Subject: Cordless cleaner for above-ground pools

Hello,

We make pumps and fittings for above-ground pools, and our dealers keep asking for a cordless robot that cleans the floor. Most buyers own a first, simple pool and have no socket beside it. We want to build 60,000 a year on our own assembly line, and we have our own tool room. This is a cheap product, so cost matters more than anything except safety.

It should clean floors of up to 50 m² by itself, turn back at the walls and not keep to one track. Floors are mostly flat, but settled ground gives slopes of up to 15°, and it should climb those with its filter full. It must hold 0.5 kg of wet debris and keep back sand from 0.2 mm. The owner empties it without tools.

One charge must last 75 minutes at 22 W from the battery, the rating of our cordless range. It must charge from our stock charger (12.6 V, 1 A, two-pin keyed plug) within 5 hours. It should stop by itself when it leaves the water or when the battery is low.

The electrical part must be sealed to IP68 at 2 m depth. The water is chlorinated, and the machine lies in the sun between runs. Children will handle it, so the standard 12 mm test finger mustn't reach any moving blades.

It ships in a carton that is 350 x 350 x 250 mm inside, and should weigh no more than 4 kg dry. People haul it out by the handle while it is still full of water. Allow for a pull of 75 N there.

Please send a layout, with your view of what is still open.

Regards,
Product management, pool accessories

## Design

**One motor, one wet shaft**

The brief pulls two ways. It wants a cheap machine on 22 W, and it wants that machine to climb 15° with half a kilo of sand. I start with the climb. I estimate that the robot weighs about 3.6 N under water, and 0.5 kg of sand adds about 3 N. The slope then asks for 6.6 × sin 15° = 1.7 N before friction.

Geared wheels would give that easily: 1.7 N at a 20 mm wheel radius is only 0.034 N m. But they need a second motor, a reducer and more shaft seals, besides the suction pump. Every rotating seal is a way for water to reach the battery. So I let the pump drive the robot. It draws water up through the floor and a filter, and throws it out backwards through the head. One motor and one lip seal do everything, and the wheels run free.

The price is thrust. I estimate a flow of 75 L/min, or 1.25 × 10⁻³ m³/s. Through an outlet of about 28 × 24 mm, the jet gives 1000 × (1.25 × 10⁻³)² / 6.7 × 10⁻⁴ = 2.3 N. That leaves 0.6 N for friction on the full slope, and only because the ballast is light. With steel bars of 0.3 kg each, the robot and its sand would weigh 9 N under water, and the slope would take 9 × sin 15° = 2.3 N, the whole thrust. I chose the jet for the cost.

**Turning back without a second actuator**

To reverse, the jet must leave on the other side. A diverter with its own actuator would need another sealed shaft. Instead, the pump casing itself turns. The motor reverses, the swirl carries the volute through 180° between two blocks on the dome, and the jet pushes open the opposite flap. The volute is round and symmetrical about its nozzle, since it has to work both ways.

The impeller must work both ways too. It is 44 mm across, and its four blades hang on pins at 17.5 mm radius. They swing 90° to either side, so they trail whichever way it runs. Two baffles in the nozzle take out swirl and leave gaps of less than 8.5 mm, which stop the 12 mm finger.

The inlet ring stands on the housing on four legs. Between the legs alone, the openings would be 39 mm wide and 14 mm high, and with the top off a finger could pass through them to the blades. So three fixed bars, moulded on the ring, stand between each two legs and leave gaps of 8.4 mm at most. The water still has about 1,850 mm² there, against 710 mm² in the impeller's eye.

The motor is a bought 555 type with ball bearings and a long stainless shaft, which carries the impeller directly. It gives 0.055 N m at 2,600 rpm, which is 15 W at the shaft from 22 W. I estimate that pump and seal need 0.053 N m, so there is little in hand. The current limit allows 0.09 N m for starting.

The robot also has to know that it has reached a wall. A timer alone would waste charge against the wall in a small pool. I make the handle a fin, which drag leans by up to 30° while the robot moves. When it stops, a small spring stands the fin up again. The fin's knuckle moves a plunger by 5.5 × sin 30° = 2.75 mm, and a magnet in the plunger tells a Hall sensor through the closed housing lid. Nothing passes through the wall.

**A new track on each run**

Straight runs out and back would clean one strip. Four castors sit on the axes, 121 mm from the centre. The user sets each by hand, in notches of 4°. The two end wheels stand 0.8 mm higher than the side wheels, so the jet tips the robot onto whichever end leads. With one end wheel a notch over, it steers only when it leads, on a radius of 121 / tan 4° = 1.7 m. The way back is straight, and each run starts on a new heading.

Two suction ports of about 56 × 16 mm end 6 mm above the floor. At 75 L/min the water enters at about 0.7 m/s. Two slanted scrapers sweep the strip between them toward the trailing port.

**Keeping the dirt in and the water out**

Tray and dome are nearly round, 305 mm across at most, with the pump in the middle. The filter lies flat between them, round the sealed housing. A bag behind the pump would send all the grit through the impeller; here dirt stays in the tray below. A 180 µm polyester mesh stops 0.2 mm sand, with open-cell foam above it. Silicone flaps close the ports when the flow stops. Drains in the floor, behind the same mesh, empty the tray when it is lifted.

The housing holds motor, board and pack. Its lid squeezes a 3 mm O-ring to 2.3 mm, with ten screws round it. At 2 m, water presses on the lid with 0.02 N/mm² × 14,400 mm² = 290 N. Ribs pass part of this to a 2 mm steel motor plate, which comes to rest on ledges in the can after 0.3 mm.

The housing displaces about 0.95 litre, so it just about floats. Two steel bars of 35 × 72 × 8 mm, 0.16 kg each, lie on the tray's floor to make the robot sink wheels first. They also have to keep it on its wheels: the jet, about 130 mm up, tips it with 2.3 × 0.13 = 0.30 N m, and its weight holds against that with 3.6 × 0.121 = 0.44 N m about the leading wheel. Whether that is enough on the way down a 15° slope has to be worked out.

The charger sets three lithium cells in series. The pack holds 10.95 V × 2.6 Ah = 28.5 Wh. Two electrodes 29 mm apart sense the water. The charging pins are switched off unless a charger is there. All leads stay inside the housing and none crosses a joint. Those from the lid are tied to the motor and long enough to plug in with the lid held clear.

**Materials and tooling**

At 60,000 a year every plastic piece earns a mould. Tray and head are ASA, for sun and chlorine. Dome and handle are polycarbonate, because they carry the lift. Acetal goes where parts slide, snap or run wet: latches, castors, wheels, impeller and inlet ring. The housing and volute are ABS, and the filter frame and grid PP. Mesh and foam are die-cut, the motor plate is stamped, and the ballast is sawn and coated. Screws and pins are stainless.

The 75 N pull puts 37.5 N on each pivot screw, and about 19 N on each of its two supports. The outer support is the shorter, with 4.2 mm of wall on the 3 mm shank, so it bears at 1.5 N/mm². Four latches hold the tray. Even if all 75 N went through them, each strap would see about 10 N/mm² in bending, or 20 if only two carried.

**Building and opening it**

The line builds the robot from units. The housing is closed and air-tested, then gets its inlet ring and impeller. The volute is set on the dome, the head is screwed on over it, and the housing is raised into the dome from below. The tray gets its screens, ballast, flaps, scrapers and castors. Then filter and top go on, the latches shut, and plunger and handle go in last. The owner opens four latches, lifts off the top and takes out the filter. Motor and pack can be reached by taking the housing out and opening it, but the O-ring and the air test then have to be done again.

**Check against the brief**

- Carton: met, at 305 mm across and 213 mm high in 350 × 350 × 250 mm.
- Mass, 4 kg: met. I budget 3.0 kg; the pieces add up to about 2.5 kg.
- 75 minutes at 22 W: 28.5 / 22 gives 78 minutes with new cells. To be tested, and an aged pack will fall short. Cells of 3.2 Ah would still give 76 minutes at 80% capacity.
- Charging in 5 hours: met from 0 to 45 °C, where the controller allows charging. 2.6 Ah at 1 A takes 2.6 hours, which leaves 2.4 for the taper. I need your plug's drawing to match the socket.
- Slope of 15° with a full filter: to be tested. It asks for 1.7 N of the jet's 2.3 N and leaves 0.6 N for friction, but a flow 14% below my estimate would use that up. Before release, impeller and outlet must be sized to the flow through a full filter. Empty, 15° needs 0.9 N before friction. Whether the robot sinks and runs wheels down with so little ballast has to be tested too.
- 50 m² floor, turning at walls and changing track: to be tested. The fin may lie over in air, and should right itself under water.
- 0.5 kg of debris: to be tested for flow with the filter loaded.
- Sand from 0.2 mm: the 180 µm mesh stops it. The filter frame only rests on the tray, without a gasket, so leakage round its edge is to be tested, and a gasket added if sand gets by.
- Emptying without tools: met, with four hand latches.
- Test finger: met with the top on or off, with gaps under 8.5 mm in the nozzle and between the inlet ring's bars. What the bars cost in flow is to be tested. With the top off, the water sensing should also keep the pump still, which is to be tested.
- IP68 at 2 m: to be tested. The single lip seal is what will wear. Its life has to be found, and a change interval set.
- 75 N at the handle: the figures above are well below yield (about 60 N/mm² for polycarbonate and acetal), but leave out the knuckle, 1.4 mm thick under its screw, and the sharp corner at the latch's hook. Both have to be worked out. The whole path is to be tested, with a soak test for the screwed polycarbonate in chlorinated water.
- Chlorine and sun: to be tested, above all on the coated steel ballast, which rusts if its coat is damaged. Stainless bars would avoid that. Acetal suffers from both, so its grade must be chosen for them. If the sun heats the pack past the cells' limit, the clear dome must become opaque.
- Stopping out of water and at low battery: provided for, to be tested.
- Cost: not costed. It has to be priced before tooling. One motor and no gears are my main savings.

design.py (build123d, millimetres) builds the pieces and their assembly, and ends with product, the parts list, where each made piece names the folder of its shop programs. Its other words: bodies: what moves as one, the first standing still; joins: how the copies of a body hold; joints: a tree, each at 0 in the pose drawn; after: joints that move first; holds_by: the pair that keeps a setting, or hand, or load; stops: copies that meet at the end of a range; followers: pushed along until they touch; rolls: how it runs on the floor; springs: their two ends; cables: drawn only; order: each copy with the way it comes from, and how far; show: about six seconds of the product at work; comes_out: pulls right out; along: threaded on before the wire is fixed; limbs: a latch, tab or flap that bends as part of its piece; yearly: how many are made in a year; spec: the ratings, loads, sizes and flows of such a product; drives: what moves each axis; tools: tool points with their payload. Part 1 of 3:

FILE: design.py
"""Cordless, jet-driven pool cleaner. It travels along y; the pump stands on the z axis.

Tray, dome, head, housing, potting, volute, inlet ring and impeller disc have their origin on the floor, under that axis.
"""

from functools import cache
from math import asin, atan2, cos, degrees, hypot, radians, sin, tan

from build123d import *


WALL, THIN_WALL, RIB = 3, 2.5, 2
DRAFT, RIB_DRAFT = 1, 0.5
PILOT, CLEAR, BOSS, COUNTERBORE = 2.45, 3.2, 7, 6.6  # for 2.9 mm thread-forming screws
AXES, DIAGONALS = (0, 90, 180, 270), (45, 135, 225, 315)

# Plan of dome and tray: a circle, flattened at the four axes
PLAN_R, PLAN_X, PLAN_Y, FLAT_R, PLAN_BLEND = 152.5, 143, 148, 400, 60
RIM_Z = 54
TONGUE_Z, RIM_T, TONGUE_PLAY, TONGUE_TAPER = 51.7, 1, 0.7, 5  # the dome's tongue in the tray's rim

# Dome
DECK_Z, DECK_R, DOME_R, DOME_WALL, DOME_DRAFT, BROW_R = 110, 74, 88, 3.5, 2, 4
CLAMP_Z = 61.5  # the dome's ribs end here, on the filter's grid
SCALLOP_R, SCALLOP_W, SCALLOP_Z, NOTCH_R = 136, 25, 56.5, 150.6
RIDGE_R, RIDGE_W, RIDGE_H, RIDGE_RAMP = 148.8, 3.4, 0.5, 22
ARCH_AT, ARCH_R, MERIDIAN_DEPTH, SCALLOP_RIB_AT = 133, 31, 6, 20
ARCH_GAPS = (8, 8, 24, 8)  # air leaves each arch by its gap, and a finger reaches the button through the wide one
PAD_R, PAD_Z = 25, 106
VENT_AT, VENT_D, VENT_BORE, VENT_Z = (-102, -7), 7, 3.8, 121
POST_D, POST_R, BLOCK_POST = 8, 81, (-82, 29.5)
SPIGOT_R, SPIGOT_D, SPIGOT_Z, HEAD_THREAD_Z = 60, 9.6, 116, 129
STOP_L, STOP_Y, STOP_Z = 12, 49, 120

# Handle fin and its pivots
FOOT_X, PIVOT_Z, LEAN = 83.5, 110.5, 30
SOCKET_D, SOCKET_Z, POCKET_L, POCKET_Z, PIVOT_SEAT = 19.5, 114.5, 14.6, 104, 9.1
KNUCKLE_W, KNUCKLE_R, KNUCKLE_HOLE, GATE_FLAT, NECK_T, WING_SPAN, WING_T = 9, 3.2, 3.25, 0.2, 7.4, 11, 1.5
FIN_WEB, FIN_BEAD, FIN_BEAD_W, FIN_RIB, FIN_RIB_W = 3, 8, 3.3, 5.2, 1.8
FIN_OUTER = [(92.5, 135), (96.5, 150), (98, 164), (95.5, 179.5), (88.5, 191.5), (77, 200.5), (63.5, 205.5), (47, 209), (24, 212)]
FIN_INNER = [(77, 135), (76.5, 146), (73.5, 156.5), (66, 166.5), (55, 173), (43, 175.8), (22, 178.2)]
FIN_TOP, FIN_ARCH, LEG_W = 213, 179, 14
FIN_RIBS = [((0, 181), (0, 211)), ((22, 180), (23.5, 210)), ((43, 177.5), (47, 207)), ((62, 171.5), (75.5, 199))]
PLUNGER_D, PLUNGER_Z, SADDLE_Z, HORN_W, HORN_SPAN, WELL_Z = 8.8, 96, 106.8, 5, 13.6, 92.5
MAGNET_D, MAGNET_H, MAGNET_Z, PLUG_D, PLUG_T = 6, 3, 102.6, 6.6, 1.5
SPRING_D, SPRING_WIRE, SPRING_COILS, SPRING_FREE = 6, 0.4, 5, 11.5  # 0.74 N as fitted: drag leans the fin from 0.13 m/s

# Head and outlet flaps
HEAD_FOOT_R, HEAD_WAIST, HEAD_R, HEAD_SHOULDER_Z, HEAD_TOP_Z, HEAD_FLAT_R = 69, (65.3, 127), 63.5, 148, 155.5, 10
HEAD_BEVEL, HEAD_BEVEL_SLOPE, HEAD_BLEND = 2, 42, 1.5  # the bevel's depth at the shoulder, and its angle to the upright
OUTLET_W, DUCT_W, OUTLET_ROOF_Z = 37, 28.6, 146.3
FLAP_Y, FLAP_Z, FLAP_LEAN, FLAP_OPEN = 68, 149.5, 16.5, 80
FLAP_W, FLAP_L, FLAP_T, FLAP_BEVEL, LUG_R, LUG_W, LUG_TAIL, FLAP_PIN, FLAP_PIN_L = 31, 33.5, 2.5, 3.5, 2.8, 6, 3.8, 2, 8

EYE_R, RING_R, RING_TOP_Z, LEG_R, LEG_D = 15, 30, 117, 30.4, 3.6
LEG_ANGLES = (82, 172, 262, 352)
GUARD_BARS, GUARD_D = 3, 3.8  # so many bars between two of the inlet ring's legs keep a finger from the blades
VOLUTE_R, VOLUTE_Z, VOLUTE_SPLIT_Z, VOLUTE_TOP_Z, NOZZLE_W, NOZZLE_R = 39.5, 114.5, 129, 145, 33, 54
VOLUTE_EAR_R, VOLUTE_EARS, TRUNNION_D, TRUNNION_Z = 44.6, (30, 150, 230, 310), 10, 150
VOLUTE_FOOT_Z = 111  # the volute's neck reaches down to here, round the inlet ring
NOZZLE_FLOOR_Z, NOZZLE_RAMP = 119.5, (34, 46)  # along this stretch the nozzle's floor rises, so that the jet clears the sill of the head's outlet
IMPELLER_R, SHROUD_Z, SHROUD_T, DISC_Z, DISC_T, HUB_Z = 22, 118, 2, 135.5, 2.5, 125
NECK_R, NECK_H, NECK_GAP = 16, 2.5, 0.5  # the shroud's neck runs in the inlet ring, so that little water gets back to the eye
BLADES, BLADE_AT, BLADE_L, BLADE_TIP, BLADE_SWING, BLADE_PIN, BLADE_EYE = 4, 17.5, 11, 1.2, 90, 2.2, 4.6
STAKE_STUD, STAKE_HOLE, STAKE_D, STAKE_H = 1.7, 1.8, 2.8, 1  # the shroud lies on the pins' shoulders, and their studs are staked flush into it
BLADE_STOP_AT, BLADE_STOP_D, BLADE_STOP_H = 8, 2.4, 2  # the blades' stops are low, and stand on the shroud, out of the stream
BAFFLE_PITCH = 10  # the gaps between the nozzle's baffles keep a finger out

# Motor and seal
MOTOR_D, MOTOR_L, MOTOR_Z, MOTOR_PILOT, PILOT_H, MOTOR_HOLES = 36, 57, 81, 13, 4.5, 25  # a 555 can motor's face
SHAFT_D, SHAFT_FLAT, FLAT_RAMP, STUD_D, STUD_L, STUD_BLANK, RUN_OUT = 5, 2, 20, 3, 7.5, 2.68, 0.8  # its long shaft carries the impeller
SEAL_D, SEAL_W = 16, 7  # lip seal 5 x 16 x 7
SEAT_LAND = 2.8  # so much of the seal's seat is straight; the rest leads in
PLATE_R, PLATE_T, PLATE_SCREW_R = 61, 2, 42
TIE_Z, TIE_W, TIE_T, TIE_ANGLE, TIE_GAP = 62, 2.5, 1, 305, 1.8  # the cable tie holds the lid's leads against the motor on this side

# Sealed housing
CAN_R, CAN_LOW_R, CAN_Z, SHOULDER_Z, CAN_RIM_Z = 65, 61.3, 16, 65, 84.7
BLOCK_X, BLOCK_W = 91, 42
LID_Z, SKIRT_Z, EAR_Z, EAR_D, TURRET_D, TURRET_Z = 90, 82, 91.5, 11.5, 22, 97.5
LID_SCREW_R, LID_SCREW_ANGLES, CAN_BOSS_Z = 71.5, (19, 57, 95, 133, 227, 265, 303, 341), 70
LID_RIB_R, LID_RIBS, LEDGE_GAP = 57, 8, 0.3  # at depth the lid bears on the motor plate, and that on ledges in the can
CAN_LUG_Z, CAN_LUG_TOP_Z = 81, 84.6
CORD = 3  # both rings have this cord: the lid squeezes its O-ring 23%, the filter its sponge ring 30%
PIP_D, PIP_PROUD, PIP_H = 1.6, 0.5, 2  # pips keep the O-ring in its groove while the lid is put on
BUTTON_Z, BUTTON_X, BEZEL_D, BEZEL_STEP, SWITCH_D = 73.5, -92, 15.6, 0.6, 7
CHARGE_AT, CHARGE_D, ELECTRODES, ELECTRODE_D, ELECTRODE_L = (-80, 11), 9, ((-82, -13), (-68, 12)), 3, 9
ELECTRODE_HEAD_D, ELECTRODE_HEAD_H = 5.5, 1.6
DAM_X, POTTING_Z, KEY_AT, KEY_W, KEY_DEPTH = -62, 72, 4.2, 1.4, 0.25  # epoxy behind a dam keys into grooves of socket and electrodes
PACK, PACK_X, PAD_SIZE = (19, 68, 56), 31.5, (18, 44, 9)  # three 18650 cells side by side
BOARD_Z, BOARD_T, BOARD_R, BOARD_GAP_R, BOARD_END_X = 45, 1.6, 54, 21.5, 15
BOARD_SCREW_R, BOARD_SCREW_ANGLES = 47, (95, 180, 265)
# The board's keyed sockets, JST VH (3.96 mm), XH (2.5 mm) and PH (2 mm): pin 1, the step to the next pin, and their height
SOCKETS = {"battery": ((2.5, -42), (3.96, 0), 11), "motor": ((7.4, -31.5), (3.96, 0), 11), "charger": ((-40, 20), (0, 2.5), 7),
           "hall": ((-36, 8), (0, 2), 6), "button": ((-36, -5), (0, 2), 6), "water": ((-38, -15), (0, 2), 6)}

# Tray
TRAY_Z, BAND_Z, LEDGE_Z, TRAY_INSET, TRAY_DRAFT, TRAY_EDGE_R = 12, 47, 50, 9.5, 3, 8
FLOOR_Z = TRAY_Z + WALL
CASTOR_AT, BAY_R, BAY_FLARE = 121, 29.5, 20
CASTOR_POST_D, CASTOR_POST_Z, POST_FOOT_D, TAB_AT, TAB_T, TAB_W, TAB_Z = 15.6, 64, 19.5, 5.9, 1.6, 3.6, 76
GUIDE_AT, GUIDE_W, GUIDE_PLAY, GUIDE_Z, GUIDE_LEAD = 15, 7, 0.5, 69, 3.5  # fins on the bays lead filter and dome to their seats
PORT_AT, PORT_SIZE, PORT_LIP_Z, PORT_TOP_Z = (62, -70), (56, 16), 6, 25
SOFT_FLAP, SOFT_FLAP_ROOT, PEG_D, PEG_PITCH, PEG_BACK = (62, 29, 1.5), 5, 3, 22, 13.5
DRAIN_X, DRAIN_WINDOW, DRAIN_WINDOWS, DRAIN_PITCH, SCREEN_BACK = 82, (9.6, 12), 5, 11.6, 12.5
SCREEN, SCREEN_FRAME, SCREEN_SINK = (60, 16), (64, 19.5, 2), 0.6
SCRAPER_ANGLE, SCRAPER_L, SCRAPER_FLANGE, SCRAPER_LIP = -57, 64, (13, 3.5), 1.1  # end to end, the two sweep the middle strip to the port that trails
SCRAPER_PITCH, SCRAPER_SCREW_Y, SCRAPER_BOSS_D, SCRAPER_BOSS_H = 22, -6.5, 5.8, 3.1
PILLAR_R, PILLAR_D, PILLAR_DRAFT, PILLAR_ANGLES = 68, 11.3, 2.5, (35, 145, 215, 325)  # they hold the filter's collar up to its seal
BALLAST, BALLAST_AT, BALLAST_ANGLES, BALLAST_SCREWS = (35, 72, 8), 102, (45, 225), 89

# Latches
LATCH_W, LATCH_T, LATCH_PIN, LATCH_PIN_R, LATCH_PIN_Z, LATCH_TAIL, LATCH_TOP_Z = 24, 1.5, 3, 148.3, 38.5, 3.4, 62.5
HOOK_R, HOOK_T, HOOK_LEAD = 142.5, 1.7, 1.1  # the ramp under its nose draws the dome down
LATCH_LUG_T, LATCH_OPEN, STRAP_ROOT = 3.2, 188.5, 4  # the strap bends above its root as the hook passes the ridge

# Castors
WHEEL_D, WHEEL_W, AXLE_D = 40, 13, 4
FORK_W, FORK_L, FORK_Z, CROWN_Z, CROWN_T = 21, 28, 13, 45.5, 3.5
STEM_D, STEM_Z, STEM_FLAT, KNOB_D, KNOB_Z = 9, 66.3, 3.2, 11, 71
# Steering: each castor is turned by hand, and its pawl keeps it in a notch under the bay's roof. The two end wheels stand higher by ROCK, so that
# the jet tips the robot onto the one that leads. One notch over on the +y wheel gives arcs of 1.7 m radius out, and straight runs back
NOTCH_STEP, NOTCHES, ROCK = 4, 2, 0.8  # so many notches to each side
DETENT_R, DETENT_DEPTH, PAWL_L, PAWL_T, PAWL_Y, PAWL_NOSE = 23.7, 0.7, 16, 2, 20, 2
CASTOR_TURNS, CASTOR_SETTINGS, CASTOR_RISES = (0, 180, 180, 0), (0, NOTCH_STEP, 0, 0), (0, ROCK, 0, ROCK)

# Filter
FILTER_INSET, FILTER_BAY_R, FILTER_CORNER_R, FILTER_FLOOR, FILTER_COLLAR_R, FILTER_COLLAR_Z = 8, 25.4, 5, 2.5, 64, 62.9
FILTER_SKIRT_Z, FILTER_PLAY, SPOKE_W, FILTER_HUB_R = 46, 1, 6, 70  # the skirt enters the tray only the right way round
MESH_T, MESH_INSET, MESH_HOLE_D, MESH_HOLE_RADII = 0.3, 4, 3, (78, 95, 112, 129)  # the spokes run through the mesh's holes
FOAM_T, FOAM_OVERSIZE = 6, 1
GRID_T, GRID_BAR, GRID_RING_R, GRID_RIB_H = 3, 5, 112, 3

UP = (Align.CENTER, Align.CENTER, Align.MIN)
SHOULDER_RISE = (SOCKET_Z - PIVOT_Z + FIN_BEAD / 2 * sin(radians(LEAN))) / cos(radians(LEAN))  # the leg meets the socket's rim at full lean
SHAFT_END_Z = DISC_Z - 0.5
MESH_Z, FOAM_Z, GRID_Z = LEDGE_Z + (FILTER_FLOOR - MESH_T) / 2, LEDGE_Z + FILTER_FLOOR, CLAMP_Z - GRID_T
SCALLOP_UNDER_Z, CROWN_UNDER_Z, STEER = SCALLOP_Z - THIN_WALL, CROWN_Z - CROWN_T, NOTCH_STEP * NOTCHES
LATCH_BACK, HOOK_UNDER = NOTCH_R - LATCH_PIN_R, SCALLOP_Z + RIDGE_H - LATCH_PIN_Z


def polar(radius, angle):
    return radius * cos(radians(angle)), radius * sin(radians(angle))


def turned_to(angles, radius=0, z=0):
    """Places round the z axis, each with its x pointing outward."""
    return [Rot(0, 0, angle) * Pos(radius, 0, z) for angle in angles]


RING_POSTS, BLOCK_POSTS = [polar(POST_R, angle) for angle in DIAGONALS], [(BLOCK_POST[0], side * BLOCK_POST[1]) for side in (1, -1)]
POSTS = RING_POSTS + BLOCK_POSTS
LID_SCREWS = [polar(LID_SCREW_R, angle) for angle in LID_SCREW_ANGLES]
BOARD_SCREWS = [polar(BOARD_SCREW_R, angle) for angle in BOARD_SCREW_ANGLES]
PLATE_SCREWS = [polar(PLATE_SCREW_R, angle) for angle in DIAGONALS]
HEAD_SCREWS = [polar(SPIGOT_R, angle) for angle in DIAGONALS]
VOLUTE_SCREWS = [polar(VOLUTE_EAR_R, angle) for angle in VOLUTE_EARS]


# Shapes that many pieces use

def drafted(sketch, z0, z1, angle=DRAFT):
    """The outline at height z0, drawn out to z1; it narrows on the way by the draft angle."""
    with BuildPart() as prism:
        extrude(sketch, amount=abs(z1 - z0), dir=(0, 0, 1 if z1 > z0 else -1))
        if angle:
            draft([side for side in prism.faces() if abs(side.normal_at().Z) < 0.5], Plane.XY, angle if z1 > z0 else -angle)
    return prism.part.moved(Location((0, 0, z0)))


def turned(*points):
    """The (radius, z) outline, revolved about z."""
    with BuildPart() as body:
        with BuildSketch(Plane.XZ):
            with BuildLine():
                Polyline(*points, close=True)
            make_face()
        revolve(axis=Axis.Z)
    return body.part


def peg(d, z0, z1, angle=DRAFT):
    """A boss or core pin that is d across at z0 and narrows toward z1."""
    return turned((0, z0), (d / 2, z0), (d / 2 - abs(z1 - z0) * tan(radians(angle)), z1), (0, z1))


def bore(d, z0, z1, lead=0.4, angle=RIB_DRAFT):
    """A hole from its mouth at z0 to z1, with a lead-in; a seat that grips has no draft angle."""
    end = d / 2 - abs(z1 - z0) * tan(radians(angle))
    return turned((0, z0), (d / 2 + lead, z0), (d / 2, z0 + (lead if z1 > z0 else -lead)), (end, z1), (0, z1))


def oblong(width, length, radius=0, at=(0, 0)):
    with BuildSketch() as outline:
        with Locations(at):
            RectangleRounded(width, length, radius) if radius else Rectangle(width, length)
    return outline.sketch


@cache
def plan(inset, blend=PLAN_BLEND, reach_y=PLAN_Y):
    """The outline of dome and tray, set in by inset."""
    with BuildSketch() as outline:
        Circle(PLAN_R - inset)
        for angle, reach in zip(AXES, (PLAN_X, reach_y) * 2):
            with Locations(polar(reach - FLAT_R, angle)):
                Circle(FLAT_R - inset, mode=Mode.INTERSECT)
        corners = [v for v in outline.vertices() if min(abs(v.X), abs(v.Y)) > 1]
        fillet(corners, blend - inset)
    return outline.sketch


@cache
def bay(radius, at=CASTOR_AT):
    """A castor's bay on +x: round at its inner end, flaring toward the rim."""
    x, y = polar(radius, 90 + BAY_FLARE)
    out = PLAN_R + 10
    wide = y + (out - at - x) * tan(radians(BAY_FLARE))
    with BuildSketch() as outline:
        with BuildLine():
            ThreePointArc((at + x, y), (at - radius, 0), (at + x, -y))
            Polyline((at + x, -y), (out, -wide), (out, wide), (at + x, y))
        make_face()
    return outline.sketch


@cache
def keyhole(grow):
    """The outline of the sealed housing with its switch block, grown by grow."""
    with BuildSketch() as outline:
        Circle(CAN_R + grow)
        Rectangle(BLOCK_X + grow, BLOCK_W + 2 * grow, align=(Align.MAX, Align.CENTER))
        corners = outline.vertices().group_by(Axis.X)
        fillet(corners[1], 6 - grow)
        fillet(outline.vertices().group_by(Axis.X)[0], 6.5 + grow)
    return outline.sketch


@cache
def filter_plan(inset, at_bays=0, reach_y=PLAN_Y):
    """The outline of the filter, set in by inset, and by at_bays more round the four castor bays, which it leaves free."""
    with BuildSketch() as outline:
        add(plan(FILTER_INSET + inset, 25, reach_y))
        with Locations(*turned_to(AXES)):
            add(bay(FILTER_BAY_R + inset + at_bays), mode=Mode.SUBTRACT)
        if inset < FILTER_CORNER_R:
            flanks = outline.edges().filter_by(GeomType.LINE)
            fillet([max(flank.vertices(), key=lambda v: hypot(v.X, v.Y)) for flank in flanks], FILTER_CORNER_R - inset)
    return outline.sketch


# Dome, handle and latches

@cache
def dome_body(inset, z0):
    """The dome as a solid from z0 up, set in by inset."""
    radius, centre_z = DOME_R - inset, DECK_Z - DOME_R
    with BuildPart() as body:
        with BuildSketch(Plane.XZ):
            with BuildLine():
                CenterArc((DECK_R, centre_z), radius, 0, 90)
                Polyline((DECK_R, DECK_Z - inset), (0, DECK_Z - inset), (0, centre_z), (DECK_R + radius, centre_z))
            make_face()
        revolve(axis=Axis.Z)
        add(drafted(plan(inset), z0, DECK_Z + 5, DOME_DRAFT), mode=Mode.INTERSECT)
    return body.part


def pad(grow):
    """The flat seat round a handle foot, on +x."""
    with BuildSketch() as outline:
        with Locations((FOOT_X, 0)):
            Circle(PAD_R + grow)
        Circle(HEAD_FOOT_R + 2.5 - grow, mode=Mode.SUBTRACT)
    return outline.sketch


def scallop(grow):
    """The finger recess over a latch, on +x."""
    return oblong(40 + 2 * grow, SCALLOP_W + 2 + 2 * grow, 9 + grow, (SCALLOP_R + 19.5, 0))


def latch_notch():
    """Rim and band are set back behind a latch."""
    return drafted(oblong(10, SCALLOP_W, at=(NOTCH_R + 5, 0)), BAND_Z - 1, SCALLOP_Z + 3, 0)


def socket_pocket(floor):
    """The room in which a handle's knuckle swings."""
    return drafted(oblong(KNUCKLE_W + 0.8, POCKET_L, 1), SOCKET_Z + 1, floor, RIB_DRAFT)


def well_drains():
    """A notch at each end of the plunger's well lets water and grit out."""
    return [drafted(oblong(2.2, 5, at=(-FOOT_X, side * (POCKET_L / 2 + 0.5))), WELL_Z - WALL, WELL_Z + 1) for side in (1, -1)]


def dome_room():
    """The hollow of the dome, round its ribs, walls and posts."""
    with BuildPart() as meridians:
        with Locations(*turned_to(AXES)):
            add(drafted(oblong(PLAN_R - DECK_R, 2.2, at=((PLAN_R + DECK_R) / 2, 0)), DECK_Z, RIM_Z + 1, RIB_DRAFT))
        add(dome_body(DOME_WALL + MERIDIAN_DEPTH, RIM_Z), mode=Mode.SUBTRACT)
    with BuildPart() as arch:
        add(drafted(bay(ARCH_R + 0.4, ARCH_AT), DECK_Z, CLAMP_Z, RIB_DRAFT))
        add(drafted(bay(ARCH_R - 1.5, ARCH_AT), CLAMP_Z - 1, DECK_Z + 1, RIB_DRAFT), mode=Mode.SUBTRACT)
    with BuildPart() as arches:
        for place, gap in zip(turned_to(AXES), ARCH_GAPS):
            with Locations(place):
                add(arch.part)
                add(drafted(oblong(12, gap, at=(ARCH_AT - ARCH_R, 0)), CLAMP_Z - 1, DECK_Z + 1), mode=Mode.SUBTRACT)
    with BuildPart() as gusset:
        with BuildSketch(Plane.YZ):
            with Locations((0, EAR_Z + 3)):
                Trapezoid(30, DECK_Z - EAR_Z - 3, 68, rotation=180, align=(Align.CENTER, Align.MAX))
        extrude(amount=5, both=True)
        add(drafted(oblong(1.8, 40), DECK_Z + 1, EAR_Z, RIB_DRAFT), mode=Mode.INTERSECT)
    with BuildPart() as room:
        add(dome_body(DOME_WALL, TONGUE_Z - 1))
        add(meridians.part, mode=Mode.SUBTRACT)
        add(arches.part, mode=Mode.SUBTRACT)
        with Locations(*turned_to(DIAGONALS)):
            add(drafted(scallop(THIN_WALL), DECK_Z - 10, SCALLOP_UNDER_Z), mode=Mode.SUBTRACT)
            with GridLocations(0, 2 * SCALLOP_RIB_AT, 1, 2):
                add(drafted(oblong(20, 2.2, at=(SCALLOP_R + 10, 0)), DECK_Z - 15, CLAMP_Z, RIB_DRAFT), mode=Mode.SUBTRACT)
        with Locations(*turned_to((0, 180))):
            add(drafted(pad(WALL), DECK_Z, PAD_Z - WALL), mode=Mode.SUBTRACT)
            with Locations((FOOT_X, 0)):
                add(peg(SOCKET_D + 0.5, PAD_Z, POCKET_Z - THIN_WALL), mode=Mode.SUBTRACT)
        add(drafted(oblong(KNUCKLE_W + 0.8 + 2 * RIB, POCKET_L + 2 * RIB, 3, (-FOOT_X, 0)), POCKET_Z, WELL_Z - RIB), mode=Mode.SUBTRACT)
        with Locations(*POSTS):
            add(peg(POST_D, DECK_Z, EAR_Z), mode=Mode.SUBTRACT)
        with Locations(*turned_to(DIAGONALS, POST_R)):
            add(gusset.part, mode=Mode.SUBTRACT)
    return room.part


@cache
def make_dome():
    with BuildPart() as dome:
        add(dome_body(0, RIM_Z))
        brow = [edge for edge in dome.edges() if all(RIM_Z + 3 < edge.position_at(t).Z < DECK_Z - 20 for t in (0, 0.5, 1))]
        fillet(brow, BROW_R)
        add(drafted(plan(RIM_T + TONGUE_PLAY), RIM_Z, TONGUE_Z, TONGUE_TAPER))
        add(dome_room(), mode=Mode.SUBTRACT)
        # finger scallops, each with the ridge that a latch snaps over
        with Locations(*turned_to(DIAGONALS)):
            add(drafted(scallop(0), DECK_Z - 10, SCALLOP_Z), mode=Mode.SUBTRACT)
            add(latch_notch(), mode=Mode.SUBTRACT)
            add(drafted(oblong(RIDGE_W, LATCH_W - 4, at=(RIDGE_R, 0)), SCALLOP_Z, SCALLOP_Z + RIDGE_H, 90 - RIDGE_RAMP))
        # handle sockets on their seats
        with Locations(*turned_to((0, 180))):
            add(drafted(pad(0), DECK_Z + 1, PAD_Z, 10), mode=Mode.SUBTRACT)
            add(drafted(oblong(8, 6.4, 1, (FOOT_X - 9, 0)), PAD_Z, SOCKET_Z - 0.8))
            with Locations((FOOT_X, 0)):
                add(peg(SOCKET_D, PAD_Z, SOCKET_Z))
                add(socket_pocket(POCKET_Z), mode=Mode.SUBTRACT)
            with Locations(Pos(FOOT_X, 0, PIVOT_Z) * Rot(0, 90, 0)):
                add(bore(3.1, PIVOT_SEAT, 0, 0.2, 0), mode=Mode.SUBTRACT)
                add(peg(6, SOCKET_D / 2 + 2, PIVOT_SEAT, 0), mode=Mode.SUBTRACT)
                add(peg(2.1, 0, -12, 0), mode=Mode.SUBTRACT)
        # the plunger's well, with a pip for its spring
        with Locations((-FOOT_X, 0)):
            add(socket_pocket(WELL_Z), mode=Mode.SUBTRACT)
            add(peg(SPRING_D - 2 * SPRING_WIRE - 0.6, WELL_Z, WELL_Z + 1.5, 10))
        add(well_drains(), mode=Mode.SUBTRACT)
        # the vent lets air out as the robot sinks, and in as it drains
        with Locations(VENT_AT):
            add(peg(VENT_D, PAD_Z - 2, VENT_Z))
            add(peg(VENT_BORE, VENT_Z + 1, PAD_Z - 7, RIB_DRAFT), mode=Mode.SUBTRACT)
        # pump deck: collar round the inlet ring, the volute's stops, spigots for the head
        add(peg(2 * RING_R + 6, DECK_Z, VOLUTE_FOOT_Z))
        add(peg(2 * RING_R + 0.6, DECK_Z - DOME_WALL - 1, VOLUTE_FOOT_Z + 1, RIB_DRAFT), mode=Mode.SUBTRACT)
        stop_x = NOZZLE_W / 2 - (VOLUTE_SPLIT_Z - DECK_Z) * tan(radians(DRAFT)) + STOP_L / 2
        with Locations((-stop_x, STOP_Y), (-stop_x, -STOP_Y)):
            add(drafted(oblong(STOP_L, WALL), DECK_Z, STOP_Z))
        with Locations(*HEAD_SCREWS):
            add(peg(SPIGOT_D, DECK_Z, SPIGOT_Z))
            add(peg(COUNTERBORE - 0.2, DECK_Z - DOME_WALL - 1, SPIGOT_Z - THIN_WALL), mode=Mode.SUBTRACT)
            add(peg(CLEAR, DECK_Z, SPIGOT_Z + 1, 0), mode=Mode.SUBTRACT)
        # the sealed housing hangs on four posts; the other two locate its block by the tips of the lug screws
        with Locations(*RING_POSTS):
            add(bore(PILOT, EAR_Z, EAR_Z + 12), mode=Mode.SUBTRACT)
        with Locations(*BLOCK_POSTS):
            add(bore(CLEAR + 0.4, EAR_Z, EAR_Z + 12), mode=Mode.SUBTRACT)
    return dome.part


def fin_line(points, foot_x, top):
    """One edge of the fin from foot to foot, about the pivot."""
    half = [(foot_x, PIVOT_Z + SHOULDER_RISE), *points]
    return [(x, z - PIVOT_Z) for x, z in half + [(0, top)] + [(-x, z) for x, z in reversed(half)]]


@cache
def make_handle():
    """The fin lies in x and y; the origin is on its pivots' axis."""
    outer, inner = fin_line(FIN_OUTER, FOOT_X + LEG_W / 2, FIN_TOP), fin_line(FIN_INNER, FOOT_X - LEG_W / 2, FIN_ARCH)
    with BuildSketch() as outline:
        with BuildLine():
            edges = Spline(*outer), Spline(*inner)
            Line(outer[0], inner[0])
            Line(outer[-1], inner[-1])
        make_face()
    with BuildSketch() as panel:
        with BuildLine():
            steps = [0.008 + 0.984 * k / 40 for k in range(41)]
            rims = [Spline(*[edge @ t + (edge % t).rotate(Axis.Z, turn) * FIN_BEAD_W for t in steps]) for edge, turn in zip(edges, (90, -90))]
            Line(rims[0] @ 0, rims[1] @ 0)
            Line(rims[0] @ 1, rims[1] @ 1)
        make_face()
    with BuildSketch() as ribs:
        for (x0, z0), (x1, z1) in FIN_RIBS:
            with Locations(((x0 + x1) / 2, (z0 + z1) / 2 - PIVOT_Z)):
                Rectangle(hypot(x1 - x0, z1 - z0), FIN_RIB_W, rotation=degrees(atan2(z1 - z0, x1 - x0)))
        mirror(about=Plane.YZ)
    with BuildPart() as knuckle:  # its wings lie on the plunger's horns, level with the pivot, so that they hardly rub
        with BuildSketch(Plane.YZ):
            half = [(0, WING_SPAN / 2), (WING_T, WING_SPAN / 2), (WING_T + 2, NECK_T / 2), (SHOULDER_RISE + 1, NECK_T / 2)]
            Polygon(*[(y, -z) for y, z in half], *reversed(half), align=None)
            Circle(KNUCKLE_R)
            Circle(KNUCKLE_HOLE / 2, mode=Mode.SUBTRACT)
        extrude(amount=KNUCKLE_W / 2, both=True)
        cheeks = oblong(KNUCKLE_W, 30, at=(0, 15 - KNUCKLE_R + GATE_FLAT))
        add(drafted(cheeks, 0, WING_SPAN, RIB_DRAFT) + drafted(cheeks, 0, -WING_SPAN, RIB_DRAFT), mode=Mode.INTERSECT)
    with BuildPart() as handle:
        extrude(outline.sketch, amount=FIN_BEAD / 2, both=True)
        fillet([edge for edge in handle.edges() if edge.length > 2 * LEG_W and abs(edge.center().Z) > 1], 1.8)
        for side in (1, -1):
            add(drafted(panel.sketch, side * FIN_WEB / 2, side * FIN_BEAD, 0), mode=Mode.SUBTRACT)
        extrude(ribs.sketch, amount=FIN_RIB / 2, both=True)
        with GridLocations(2 * FOOT_X, 0, 2, 1):
            add(knuckle.part)
            for side in (1, -1):  # the neck is cored out to the web
                add(drafted(oblong(3.5, SHOULDER_RISE + 2, 1, (0, SHOULDER_RISE / 2 + 4.5)), side * FIN_WEB / 2, side * FIN_BEAD, 0), mode=Mode.SUBTRACT)
    return handle.part


@cache
def make_plunger():
    """It slides on its two fins, which rise as horns beside the knuckle; the origin is under its skirt."""
    saddle, seat, horn = SADDLE_Z - PLUNGER_Z, MAGNET_Z - PLUNGER_Z, HORN_SPAN / 2 - KNUCKLE_R - 0.4
    with BuildPart() as plunger:
        add(peg(PLUNGER_D, saddle, 0, RIB_DRAFT))
        add(drafted(oblong(HORN_W, HORN_SPAN, 0.8), saddle, 0, RIB_DRAFT))
        with GridLocations(0, HORN_SPAN - horn, 1, 2):
            add(drafted(oblong(HORN_W, horn, 0.8), saddle, PIVOT_Z - PLUNGER_Z, RIB_DRAFT))
        add(bore(PLUG_D + 0.12, 0, seat, 0.15), mode=Mode.SUBTRACT)
        add(peg(MAGNET_D + 0.15, seat, seat + MAGNET_H, RIB_DRAFT), mode=Mode.SUBTRACT)
    return plunger.part


@cache
def make_magnet_plug():
    """Welded all round against the plunger's step, it keeps the water from the magnet."""
    with BuildPart() as plug:
        add(peg(PLUG_D, 0, PLUG_T))
    return plug.part


@cache
def make_latch():
    """The profile lies in x (outward) and y (up); the origin is on the pin. A fingertip pulls the lip that stands above the hook."""
    back, under, tip, lip = LATCH_BACK, HOOK_UNDER, HOOK_R - LATCH_PIN_R, LATCH_TOP_Z - LATCH_PIN_Z
    face, top, bead, floor = back + LATCH_T, under + HOOK_T, RIDGE_R - RIDGE_W / 2 - 0.1 - LATCH_PIN_R, under - RIDGE_H
    with BuildSketch() as profile:
        Polygon((back, -LATCH_TAIL), (face, -LATCH_TAIL), (face, lip), (back - 0.8, lip), (back - 0.3, top), (tip, top), (tip, floor + HOOK_LEAD), (bead - 0.7, floor), (bead, floor),
                (bead + RIDGE_H / tan(radians(RIDGE_RAMP)), under), (back, under), align=None)
        fillet(profile.vertices().group_by(Axis.Y)[-1], 0.9)
        fillet(profile.vertices().group_by(Axis.X)[0], 0.4)
        Circle(LATCH_PIN + 0.6)
    with BuildPart() as latch:
        for side in (1, -1):
            add(drafted(profile.sketch, 0, side * LATCH_W / 2, RIB_DRAFT))
            add(bore(LATCH_PIN + 0.4, side * LATCH_W / 2, 0, 0.3), mode=Mode.SUBTRACT)
    return latch.part


# Head

def head_body(inset):
    """The head as a solid, set in by inset: a waisted drum under a low crown, with a bevel between them."""
    foot = DECK_Z - bool(inset)
    with BuildPart() as body:
        with BuildSketch(Plane.XZ) as section:
            with BuildLine():
                shoulder = (HEAD_R - inset, HEAD_SHOULDER_Z - inset)
                ThreePointArc((HEAD_FOOT_R - inset, foot), (HEAD_WAIST[0] - inset, HEAD_WAIST[1]), shoulder)
                crown = (HEAD_FLAT_R, HEAD_TOP_Z - inset)
                Spline(crown, shoulder, tangents=((1, 0), (1, -0.27)))
                Polyline(crown, (0, crown[1]), (0, foot), (HEAD_FOOT_R - inset, foot))
            make_face()
            with Locations(Pos(*shoulder) * Rot(0, 0, HEAD_BEVEL_SLOPE) * Pos(inset / 3 - HEAD_BEVEL, 0)):
                Rectangle(10, 20, align=(Align.MIN, Align.CENTER), mode=Mode.SUBTRACT)
            fillet(section.vertices().sort_by_distance((*shoulder, 0))[:2], HEAD_BLEND)
        revolve(axis=Axis.Z)
    return body.part


def on_flap(down, out):
    """(y, z) of a point so far down the shut flap from its pin, and so far out."""
    lean = radians(FLAP_LEAN)
    return FLAP_Y + down * sin(lean) + out * cos(lean), FLAP_Z - down * cos(lean) + out * sin(lean)


def across(points, width):
    """The (y, z) outline, drawn out along x to both sides."""
    with BuildPart() as prism:
        with BuildSketch(Plane.YZ):
            with BuildLine():
                Polyline(*points, close=True)
            make_face()
        extrude(amount=width / 2, both=True)
    return prism.part


def flap_recess():
    """The seat of the flap on +y."""
    seat = LUG_R - FLAP_T
    sill = on_flap(FLAP_L + 0.4, seat)
    return across([on_flap(-8, seat), sill, (90, sill[1] - 0.2), (90, 160)], FLAP_W + 0.6)


def duct():
    """The way from the volute's nozzle to the flap on +y; it widens outward."""
    (_, top), (_, bottom) = on_flap(6.5, LUG_R - FLAP_T), on_flap(FLAP_L - 1.8, LUG_R - FLAP_T)
    return drafted(oblong(DUCT_W + 0.3, top - bottom + 0.3), 90, NOZZLE_R - 1, 0.6).moved(Pos(0, 0, (top + bottom) / 2) * Rot(-90, 0, 0))


@cache
def make_head():
    (_, sill), nose = on_flap(FLAP_L + 3, LUG_R + 0.2), on_flap(FLAP_L + 1.5, LUG_R + 0.2)
    with BuildPart() as outlet:
        add(across([(NOZZLE_R, sill - 0.8), (nose[0], sill), nose, on_flap(-3.6, LUG_R + 0.2), (FLAP_Y - 3.5, FLAP_Z + 3.4), (NOZZLE_R, FLAP_Z - 3)], OUTLET_W + 2))
        fillet(outlet.edges().filter_by(Axis.X).sort_by(Axis.Z)[-2:], 2.5)
        add(drafted(oblong(OUTLET_W + 0.4, 200), DECK_Z, FLAP_Z + 8, 0.6), mode=Mode.INTERSECT)
        add(drafted(oblong(FLAP_W + 0.9, 200), HEAD_TOP_Z + 2, OUTLET_ROOF_Z), mode=Mode.SUBTRACT)  # the open flap's lugs stop on this roof
    with BuildPart() as room:
        add(head_body(THIN_WALL))
        with GridLocations(DUCT_W + 1.4, 2 * NOZZLE_R + 18, 2, 2):  # guide walls lead the jet to each outlet
            add(drafted(oblong(3, 17), HEAD_TOP_Z, SPIGOT_Z + 1, RIB_DRAFT), mode=Mode.SUBTRACT)
        with Locations(*HEAD_SCREWS):
            add(peg(BOSS, HEAD_TOP_Z, SPIGOT_Z, RIB_DRAFT), mode=Mode.SUBTRACT)
        with Locations(*turned_to(DIAGONALS, SPIGOT_R + 5)):
            add(drafted(oblong(8, 3.4), HEAD_TOP_Z, SPIGOT_Z + 0.5, RIB_DRAFT), mode=Mode.SUBTRACT)
        add(peg(TRUNNION_D + 4.6, HEAD_TOP_Z, VOLUTE_TOP_Z + 1), mode=Mode.SUBTRACT)  # the volute's socket
        add(peg(TRUNNION_D + 0.5, VOLUTE_TOP_Z, HEAD_TOP_Z - THIN_WALL - 0.3))
        add(peg(3, HEAD_TOP_Z, TRUNNION_Z + 0.4), mode=Mode.SUBTRACT)  # the pressure lifts the volute against this pip
    with BuildPart() as head:
        add(head_body(0))
        with Locations(*turned_to((0, 180))):
            add(outlet.part)
        add(room.part, mode=Mode.SUBTRACT)
        with Locations(*turned_to((0, 180))):
            add(flap_recess(), mode=Mode.SUBTRACT)
            add(duct(), mode=Mode.SUBTRACT)
            with Locations(Pos(0, FLAP_Y, FLAP_Z) * Rot(0, 90, 0)):
                Cylinder(FLAP_PIN / 2 + 0.12, OUTLET_W + 4, mode=Mode.SUBTRACT)
        with Locations(*HEAD_SCREWS):
            add(bore(CLEAR + 0.4, SPIGOT_Z, HEAD_THREAD_Z, 0.3), mode=Mode.SUBTRACT)
            add(bore(PILOT, HEAD_THREAD_Z, HEAD_SHOULDER_Z - 2), mode=Mode.SUBTRACT)
    return head.part


@cache
def make_outlet_flap():
    """It hangs along -y from its two pins, which lie on x; z points outward."""
    with BuildPart() as lug:
        with BuildSketch(Plane.YZ) as side:
            Polygon((-LUG_R, -LUG_R), (LUG_TAIL, -LUG_R), (LUG_TAIL, LUG_R), (-LUG_R - 2, LUG_R), (-LUG_R - 2, LUG_R - FLAP_T), (-LUG_R, LUG_R - FLAP_T), align=None)
            fillet(side.vertices().sort_by_distance((-LUG_R, -LUG_R, 0))[0], LUG_R - 0.1)
            fillet(side.vertices().sort_by_distance((LUG_TAIL, LUG_R, 0))[0], 1.5)
            Circle(FLAP_PIN / 2 - 0.03, mode=Mode.SUBTRACT)
        extrude(amount=LUG_W / 2, both=True)
        lug_plan = oblong(LUG_W, 20, at=(0, LUG_TAIL - 10))
        add(drafted(lug_plan, LUG_R - FLAP_T, LUG_R, 0) + drafted(lug_plan, LUG_R - FLAP_T, -LUG_R), mode=Mode.INTERSECT)
    with BuildPart() as flap:
        with BuildSketch(Plane.XY.offset(LUG_R - FLAP_T)):
            with Locations((0, -FLAP_L)):
                Rectangle(FLAP_W, FLAP_L - 1.6, align=(Align.CENTER, Align.MIN))
        extrude(amount=FLAP_T)
        chamfer(flap.edges().group_by(Axis.Y)[-1].sort_by(Axis.Z)[-1], FLAP_BEVEL, 1, reference=flap.faces().sort_by(Axis.Z)[-1])
        with GridLocations(FLAP_W - LUG_W, 0, 2, 1):
            add(lug.part)
    return flap.part


# Pump

def volute_plan(inset):
    """A teardrop with its nozzle on +y, set in by inset; set in, it runs out through the nozzle's mouth."""
    half, reach = NOZZLE_W / 2 - inset, NOZZLE_R + 4 * bool(inset)
    with BuildSketch() as outline:
        Circle(VOLUTE_R - inset)
        Rectangle(2 * half, reach + 5, align=(Align.CENTER, Align.MIN))
        Circle(reach, mode=Mode.INTERSECT)
        fillet([v for v in outline.vertices() if 10 < v.Y < VOLUTE_R], 15 + inset)
    return outline.sketch


def volute_ears(width, z1):
    """The flanges or ribs that tie the screw bosses to the wall, from the joint face to z1."""
    with BuildPart() as ears:
        with Locations(*turned_to(VOLUTE_EARS, VOLUTE_EAR_R - 3.3)):
            add(drafted(oblong(6.6, width), VOLUTE_SPLIT_Z, z1))
    return ears.part


def nozzle_ramp(foot, width):
    """The wedge by which the nozzle's floor rises, standing on z = foot."""
    (start, end), out, top = NOZZLE_RAMP, NOZZLE_R + 10, foot + NOZZLE_FLOOR_Z - VOLUTE_Z - THIN_WALL
    return across([(start, foot), (end, top), (out, top), (out, foot)], width)


def volute_chamber():
    """The hollow of the lower half."""
    floor = VOLUTE_Z + THIN_WALL
    with BuildPart() as chamber:
        add(drafted(volute_plan(THIN_WALL), VOLUTE_SPLIT_Z + 1, floor))
        add(nozzle_ramp(floor, 2 * VOLUTE_R), mode=Mode.SUBTRACT)
    return chamber.part


@cache
def make_lower_volute():
    with BuildPart() as volute:
        add(drafted(volute_plan(0), VOLUTE_SPLIT_Z, VOLUTE_Z))
        add(peg(2 * RING_R + 6, VOLUTE_Z, VOLUTE_FOOT_Z))
        add(volute_ears(RIB + 0.2, VOLUTE_SPLIT_Z - 9.5))
        with Locations(*VOLUTE_SCREWS):
            add(peg(BOSS + 1, VOLUTE_SPLIT_Z, VOLUTE_SPLIT_Z - 10))
            add(bore(PILOT, VOLUTE_SPLIT_Z, VOLUTE_SPLIT_Z - 8.3), mode=Mode.SUBTRACT)
            add(peg(5.4, VOLUTE_SPLIT_Z, VOLUTE_SPLIT_Z - 1, 8), mode=Mode.SUBTRACT)
        add(volute_chamber(), mode=Mode.SUBTRACT)
        add(nozzle_ramp(VOLUTE_Z, NOZZLE_W - 2 * WALL), mode=Mode.SUBTRACT)
        add(bore(2 * RING_R + 0.7, VOLUTE_FOOT_Z, VOLUTE_Z + WALL, angle=0.6), mode=Mode.SUBTRACT)
    return volute.part


@cache
def make_upper_volute():
    roof = VOLUTE_TOP_Z - THIN_WALL
    with BuildPart() as volute:
        add(drafted(volute_plan(0), VOLUTE_SPLIT_Z, VOLUTE_TOP_Z))
        add(volute_ears(BOSS + 0.6, VOLUTE_SPLIT_Z + THIN_WALL))
        with Locations(*VOLUTE_SCREWS):
            add(peg(BOSS + 1, VOLUTE_SPLIT_Z, VOLUTE_SPLIT_Z + THIN_WALL))
            add(peg(5.2, VOLUTE_SPLIT_Z, VOLUTE_SPLIT_Z - 0.9, 8))
            add(peg(CLEAR, VOLUTE_SPLIT_Z - 2, VOLUTE_SPLIT_Z + 4, 0), mode=Mode.SUBTRACT)
        add(drafted(volute_plan(THIN_WALL), VOLUTE_SPLIT_Z - 1, roof), mode=Mode.SUBTRACT)
        with GridLocations(BAFFLE_PITCH, 0, 2, 1):  # the baffles take the swirl
            add(drafted(oblong(RIB, 12, 0.8, (0, NOZZLE_R - 7)), roof, NOZZLE_FLOOR_Z + 1, RIB_DRAFT))
        add(peg(TRUNNION_D, VOLUTE_TOP_Z, TRUNNION_Z))
        add(peg(TRUNNION_D - 4, roof, TRUNNION_Z - 2), mode=Mode.SUBTRACT)
    return volute.part


@cache
def make_inlet_ring():
    under, seat = DECK_Z - DOME_WALL, RING_TOP_Z - NECK_H
    with BuildPart() as ring:
        add(turned((RING_R - 2.3, under - 2.2), (RING_R + 3, under - 2.2), (RING_R + 3, under), (RING_R + 0.1, under), (RING_R, RING_TOP_Z - 0.6),
                   (RING_R - 0.6, RING_TOP_Z), (EYE_R, RING_TOP_Z), (EYE_R, seat - 2), (EYE_R + 1, seat - 5), (EYE_R + 2.4, seat - 5),
                   (EYE_R + 3.3, RING_TOP_Z - 2.2), (RING_R - 2.5, RING_TOP_Z - 2.2)))
        add(bore(2 * (NECK_R + NECK_GAP), RING_TOP_Z, seat), mode=Mode.SUBTRACT)
        with Locations(*turned_to(LEG_ANGLES, LEG_R)):
            add(peg(LEG_D, under - 2.2, LID_Z, RIB_DRAFT))
        with Locations(*turned_to([leg + k * 90 / (GUARD_BARS + 1) for leg in LEG_ANGLES for k in range(1, GUARD_BARS + 1)], LEG_R)):
            add(peg(GUARD_D, under - 2.2, LID_Z + 0.5, RIB_DRAFT))
    return ring.part


BLADE_H = DISC_Z - SHROUD_Z - SHROUD_T - 0.5
BLADE_TAPER = degrees(asin((BLADE_EYE - BLADE_TIP) / (2 * BLADE_L - BLADE_TIP)))  # of each flank


def blade_stops():
    """The two studs that each blade's flanks fall against."""
    flank, foot = BLADE_SWING - BLADE_TAPER, BLADE_EYE / 2 - (BLADE_H - BLADE_STOP_H) * tan(radians(RIB_DRAFT))
    along, beside = polar(BLADE_STOP_AT, flank), polar(foot + BLADE_STOP_D / 2, flank + 90)
    return [place * Pos(along[0] + beside[0], side * (along[1] + beside[1])) for place in blade_pins() for side in (1, -1)]


def blade_pins():
    return turned_to([k * 360 / BLADES for k in range(BLADES)], BLADE_AT)


@cache
def make_impeller_disc():
    with BuildPart() as disc:
        add(peg(2 * IMPELLER_R, DISC_Z, DISC_Z + DISC_T))
        add(turned((0, DISC_Z), (6, DISC_Z), (4.6, HUB_Z), (0, HUB_Z)))
        with Locations(*blade_pins()):
            add(peg(BLADE_PIN + 0.3, DISC_Z, SHROUD_Z + SHROUD_T, RIB_DRAFT))
            add(peg(STAKE_STUD, SHROUD_Z + SHROUD_T, SHROUD_Z, RIB_DRAFT))
            add(peg(STAKE_D, SHROUD_Z, SHROUD_Z + STAKE_H, RIB_DRAFT))
        with BuildPart(mode=Mode.SUBTRACT):
            add(bore(SHAFT_D + 0.32, HUB_Z, SHAFT_END_Z))
            with Locations((SHAFT_FLAT + 0.13, 0, HUB_Z + 0.5)):
                Box(2, SHAFT_D, 20, align=(Align.MIN, Align.CENTER, Align.MIN), mode=Mode.SUBTRACT)
        add(peg(CLEAR, HUB_Z, DISC_Z + 4, 0), mode=Mode.SUBTRACT)
    return disc.part


@cache
def make_impeller_shroud():
    with BuildPart() as shroud:
        with BuildSketch():
            Circle(IMPELLER_R)
            with Locations(*blade_pins()):
                Circle(STAKE_HOLE / 2, mode=Mode.SUBTRACT)
        extrude(amount=SHROUD_T)
        with Locations(*blade_pins()):
            add(peg(STAKE_D, 0, STAKE_H, RIB_DRAFT), mode=Mode.SUBTRACT)
        add(peg(2 * NECK_R, 0, -NECK_H, RIB_DRAFT))
        add(peg(2 * EYE_R, SHROUD_T, -NECK_H, RIB_DRAFT), mode=Mode.SUBTRACT)
        with Locations(*blade_stops()):
            add(peg(BLADE_STOP_D, SHROUD_T, SHROUD_T + BLADE_STOP_H, RIB_DRAFT))
    return shroud.part


@cache
def make_blade():
    """The origin is on its pin; it tapers from its eye along x."""
    (x0, y0), (x1, y1), tip = polar(BLADE_EYE / 2, 90 - BLADE_TAPER), polar(BLADE_TIP / 2, 90 - BLADE_TAPER), BLADE_L - BLADE_TIP / 2
    with BuildSketch() as section:
        with BuildLine():
            ThreePointArc((x0, y0), (-BLADE_EYE / 2, 0), (x0, -y0))
            Line((x0, -y0), (tip + x1, -y1))
            ThreePointArc((tip + x1, -y1), (BLADE_L, 0), (tip + x1, y1))
            Line((tip + x1, y1), (x0, y0))
        make_face()
    with BuildPart() as blade:
        add(drafted(section.sketch, BLADE_H, 0, RIB_DRAFT))
        add(bore(BLADE_PIN + 0.6, BLADE_H, 0, 0.2), mode=Mode.SUBTRACT)
    return blade.part


# Sealed housing

def block_ears(width, root):
    """The outline of the two ears beside the switch block, from y = root outward."""
    x, y = BLOCK_POST
    with BuildSketch() as outline:
        with Locations((x, y)):
            Circle(width / 2)
            Rectangle(width, y - root, align=(Align.CENTER, Align.MAX))
    return [outline.sketch, outline.sketch.moved(Pos(2 * x, 0) * Rot(0, 0, 180))]

@cache
def make_housing_can():
    floor = CAN_Z + WALL
    with BuildPart() as room:
        add(peg(2 * (CAN_LOW_R - WALL), SHOULDER_Z + WALL + 1, floor, 1.5))
        fillet(room.edges().sort_by(Axis.Z)[0], 2.5)
        add(drafted(keyhole(-WALL), CAN_RIM_Z + 0.1, SHOULDER_Z + WALL))
        # ledges for the motor plate, bosses for the board, the potting's dam and the battery's cradle
        with Locations(*turned_to(LID_SCREW_ANGLES, CAN_LOW_R + 0.2)):
            add(drafted(oblong(6, RIB + 0.4), SHOULDER_Z + WALL, MOTOR_Z - LEDGE_GAP, RIB_DRAFT), mode=Mode.SUBTRACT)
        with Locations(*BOARD_SCREWS):
            add(peg(BOSS + 0.4, floor - 1, BOARD_Z, RIB_DRAFT), mode=Mode.SUBTRACT)
        add(drafted(oblong(RIB, BLOCK_W, at=(DAM_X, 0)), SHOULDER_Z + WALL, POTTING_Z + 1, RIB_DRAFT), mode=Mode.SUBTRACT)
        near, far, end = PACK_X - PACK[0] / 2 - 0.2, PACK_X + PACK[0] / 2 + 0.2, PACK[1] / 2 + 0.2
        for side in (1, -1):
            add(drafted(oblong(RIB, 24, at=(near - 1, side * (end - 10))), floor - 1, BOARD_Z, RIB_DRAFT), mode=Mode.SUBTRACT)
            add(drafted(oblong(34, RIB, at=(near + 16, side * (end + 1))), floor - 1, BOARD_Z, RIB_DRAFT), mode=Mode.SUBTRACT)
            add(drafted(oblong(20, RIB, at=(far + 10, side * 14)), floor - 1, BOARD_Z, RIB_DRAFT), mode=Mode.SUBTRACT)
    with BuildPart() as cheeks:  # the raised sides of the switch block
        with BuildSketch(Plane.XZ) as side:
            with Locations((-BLOCK_X + 6, SKIRT_Z)):
                Rectangle(17, SKIRT_Z - SHOULDER_Z - 0.5, align=(Align.MIN, Align.MAX))
            fillet(side.vertices().group_by(Axis.X)[-1].sort_by(Axis.Y)[0], 10)
        extrude(amount=BLOCK_W, both=True)
        add(drafted(oblong(17.4, BLOCK_W + 2.4, at=(-BLOCK_X + 14.5, 0)), SKIRT_Z, SHOULDER_Z, 1.5), mode=Mode.INTERSECT)
    with BuildPart() as can:
        add(peg(2 * CAN_LOW_R, SHOULDER_Z, CAN_Z, 1.5))
        fillet(can.edges().sort_by(Axis.Z)[0], 5.5)
        add(drafted(keyhole(0), SKIRT_Z, SHOULDER_Z))
        add(drafted(keyhole(0), SKIRT_Z, CAN_RIM_Z))
        add(cheeks.part)
        with Locations(*LID_SCREWS):
            add(peg(BOSS + 0.4, SKIRT_Z, CAN_BOSS_Z))
        with Locations(*turned_to(LID_SCREW_ANGLES, CAN_R + 1.5)):
            add(drafted(oblong(6, 3.2), SKIRT_Z, CAN_BOSS_Z + 1))
        # lugs under the lid's ears, so that the block's end of the seal is clamped too
        for ear in block_ears(EAR_D, BLOCK_W / 2 - 2):
            add(drafted(ear, SKIRT_Z, CAN_LUG_Z))
            add(drafted(ear, SKIRT_Z, CAN_LUG_TOP_Z))
        with Locations(*BLOCK_POSTS):
            add(peg(CLEAR, CAN_LUG_Z, CAN_LUG_TOP_Z, 0), mode=Mode.SUBTRACT)
        with Locations(Pos(0, 0, BUTTON_Z) * Rot(0, 90, 0)):
            add(peg(BEZEL_D + 1.2, -BLOCK_X + 1.5, BUTTON_X - BEZEL_STEP, 3))
            add(peg(BEZEL_D - 1, BUTTON_X - BEZEL_STEP, BUTTON_X), mode=Mode.SUBTRACT)
            add(bore(SWITCH_D + 0.2, BUTTON_X, -BLOCK_X + WALL + 2, 0.3, 0), mode=Mode.SUBTRACT)
        add(room.part, mode=Mode.SUBTRACT)
        with Locations(*LID_SCREWS):
            add(bore(PILOT, SKIRT_Z, CAN_BOSS_Z + 1), mode=Mode.SUBTRACT)
        with Locations(*BOARD_SCREWS):
            add(bore(PILOT, BOARD_Z, floor + 1), mode=Mode.SUBTRACT)
        with Locations(CHARGE_AT):
            add(bore(CHARGE_D + 0.2, SHOULDER_Z, SHOULDER_Z + WALL + 1, 0.3, 0), mode=Mode.SUBTRACT)
        with Locations(*ELECTRODES):
            add(bore(ELECTRODE_D + 0.2, SHOULDER_Z, SHOULDER_Z + WALL + 1, 0.3, 0), mode=Mode.SUBTRACT)
    return can.part


def groove_pips():
    """Pairs of places in the two walls of the O-ring's groove."""
    reach = WALL / 2 + 0.4 + PIP_D / 2 - PIP_PROUD
    middles = turned_to(LID_SCREW_ANGLES, CAN_R - WALL / 2) + [Pos(BLOCK_POST[0] + 6, side * (BLOCK_W - WALL) / 2) * Rot(0, 0, 90) for side in (1, -1)]
    return [middle * Pos(side * reach, 0) for middle in middles for side in (1, -1)]


@cache
def make_housing_lid():
    under = LID_Z - WALL
    with BuildPart() as lid:
        add(drafted(keyhole(WALL), SKIRT_Z, LID_Z))
        with Locations(*LID_SCREWS, *RING_POSTS):
            add(peg(EAR_D, SKIRT_Z, EAR_Z))
        for ear, notch in zip(block_ears(EAR_D, BLOCK_W / 2 + 1), block_ears(EAR_D + 0.8, BLOCK_W / 2 - 2)):
            add(drafted(ear, CAN_LUG_TOP_Z, EAR_Z))
            add(drafted(notch, SKIRT_Z, CAN_LUG_TOP_Z), mode=Mode.SUBTRACT)
        with Locations(*turned_to(DIAGONALS[::3], POST_R - 9)):
            add(drafted(oblong(12, 3.6), SKIRT_Z, LID_Z))
        add(drafted(keyhole(0.4), SKIRT_Z, under), mode=Mode.SUBTRACT)
        with BuildPart():  # the inner wall of the O-ring's groove
            add(drafted(keyhole(-WALL - 0.4), under, SKIRT_Z + 1))
            add(drafted(keyhole(-WALL - 2.2), SKIRT_Z + 1, under), mode=Mode.SUBTRACT)
        with Locations(*groove_pips()):
            add(peg(PIP_D, under, under - PIP_H, 3))
        with Locations(*LID_SCREWS):
            add(peg(COUNTERBORE, EAR_Z, SKIRT_Z + WALL), mode=Mode.SUBTRACT)
        with Locations(*RING_POSTS):
            add(peg(COUNTERBORE, SKIRT_Z, EAR_Z - WALL), mode=Mode.SUBTRACT)
        with Locations(*LID_SCREWS, *RING_POSTS):
            add(peg(CLEAR, SKIRT_Z, EAR_Z, 0), mode=Mode.SUBTRACT)
        with Locations(*BLOCK_POSTS):
            add(bore(PILOT, CAN_LUG_TOP_Z, EAR_Z), mode=Mode.SUBTRACT)
            add(peg(EAR_D - 2.6, CAN_LUG_TOP_Z, EAR_Z - WALL) - peg(BOSS - 0.9, EAR_Z - WALL, CAN_LUG_TOP_Z), mode=Mode.SUBTRACT)  # coring round the boss
        # turret with the lip seal's seat, and in line under it the bore for the motor's pilot
        plate_top, seat, throat = MOTOR_Z + PLATE_T, SEAL_D / 2, SHAFT_D / 2 + 1
        add(peg(TURRET_D, LID_Z, TURRET_Z))
        add(peg(MOTOR_PILOT + 2 * THIN_WALL, under, plate_top))
        add(bore(MOTOR_PILOT + 0.1, plate_top, under, angle=0), mode=Mode.SUBTRACT)
        add(turned((0, under), (throat, under), (throat, LID_Z), (seat - 0.05, LID_Z), (seat - 0.05, LID_Z + SEAT_LAND), (seat + 0.02, TURRET_Z - 0.4),
                   (seat + 0.4, TURRET_Z), (0, TURRET_Z)), mode=Mode.SUBTRACT)
        # ribs and bosses for the motor plate, the Hall sensor's slot, sockets for the inlet ring's legs
        with PolarLocations((seat + LID_RIB_R) / 2, LID_RIBS, 180 / LID_RIBS):
            add(drafted(oblong(LID_RIB_R - seat, RIB), under, plate_top))
        with Locations(*PLATE_SCREWS):
            add(peg(BOSS, under, plate_top))
            add(peg(BOSS, LID_Z, LID_Z + 3.5))
            add(bore(PILOT, plate_top, LID_Z + 1.5), mode=Mode.SUBTRACT)
        with Locations((-FOOT_X + 1.5, 2.85), (-FOOT_X + 1.5, -2.85)):
            add(drafted(oblong(4, 1.4), under, under - 2))
        with Locations(*turned_to(LEG_ANGLES, LEG_R)):
            add(peg(LEG_D + 4, LID_Z, LID_Z + 3))
            add(bore(LEG_D, LID_Z + 3, LID_Z, 0.3, 0), mode=Mode.SUBTRACT)
    return lid.part


@cache
def make_motor_plate():
    with BuildPart() as plate:
        with BuildSketch():
            Circle(PLATE_R)
            Circle(MOTOR_PILOT / 2 + 0.05, mode=Mode.SUBTRACT)
            with Locations((0, MOTOR_HOLES / 2), (0, -MOTOR_HOLES / 2), *PLATE_SCREWS):
                Circle(1.7, mode=Mode.SUBTRACT)
        extrude(amount=PLATE_T)
    return plate.part


@cache
def make_button_boot():
    with BuildPart() as boot:
        add(turned((4.3, 0), (6.5, 0), (6.5, 1.4), (5.1, 1.4), (5, 3.6), (4.2, 4.4), (0, 4.4), (0, 3.4), (3.8, 3.4), (4.2, 3)))
    return boot.part


@cache
def make_button_bezel():
    with BuildPart() as bezel:
        add(turned((6.75, 0), (BEZEL_D / 2 - 0.55, 0), (BEZEL_D / 2 - 0.55, BEZEL_STEP), (BEZEL_D / 2, BEZEL_STEP), (BEZEL_D / 2 - 0.05, 2.2), (BEZEL_D / 2 - 0.6, 2.8), (5.3, 2.8), (5.3, 1.1), (6.75, 1.1)))
    return bezel.part


def key_groove(d):
    """The groove in a shank of that diameter which the potting fills."""
    return turned((d / 2 - KEY_DEPTH, KEY_AT), (d, KEY_AT), (d, KEY_AT + KEY_W), (d / 2 - KEY_DEPTH, KEY_AT + KEY_W))


def electrode_outline():
    head, shank = ELECTRODE_HEAD_D / 2, ELECTRODE_D / 2
    return [(0, -ELECTRODE_HEAD_H), (head - 0.5, -ELECTRODE_HEAD_H), (head, 0.5 - ELECTRODE_HEAD_H), (head, 0), (shank + 0.2, 0), (shank, 0.2),
            (shank, ELECTRODE_L - 0.3), (shank - 0.3, ELECTRODE_L), (0, ELECTRODE_L)]


@cache
def make_electrode():
    with BuildPart() as electrode:
        add(turned(*electrode_outline()))
        add(key_groove(ELECTRODE_D), mode=Mode.SUBTRACT)
    return electrode.part


@cache
def make_battery_pad():
    with BuildPart() as battery_pad:
        extrude(oblong(*PAD_SIZE[:2], 3), amount=PAD_SIZE[2])
    return battery_pad.part


@cache
def make_control_board():
    with BuildPart() as board:
        with BuildSketch():
            Circle(BOARD_R)
            Circle(BOARD_GAP_R, mode=Mode.SUBTRACT)
            Rectangle(BOARD_R, 2 * BOARD_GAP_R, align=(Align.MIN, Align.CENTER), mode=Mode.SUBTRACT)
            with Locations((BOARD_END_X, 0)):
                Rectangle(BOARD_R, 2 * BOARD_R, align=(Align.MIN, Align.CENTER), mode=Mode.SUBTRACT)
            with Locations(*BOARD_SCREWS):
                Circle(CLEAR / 2, mode=Mode.SUBTRACT)
        extrude(amount=BOARD_T)
    return board.part
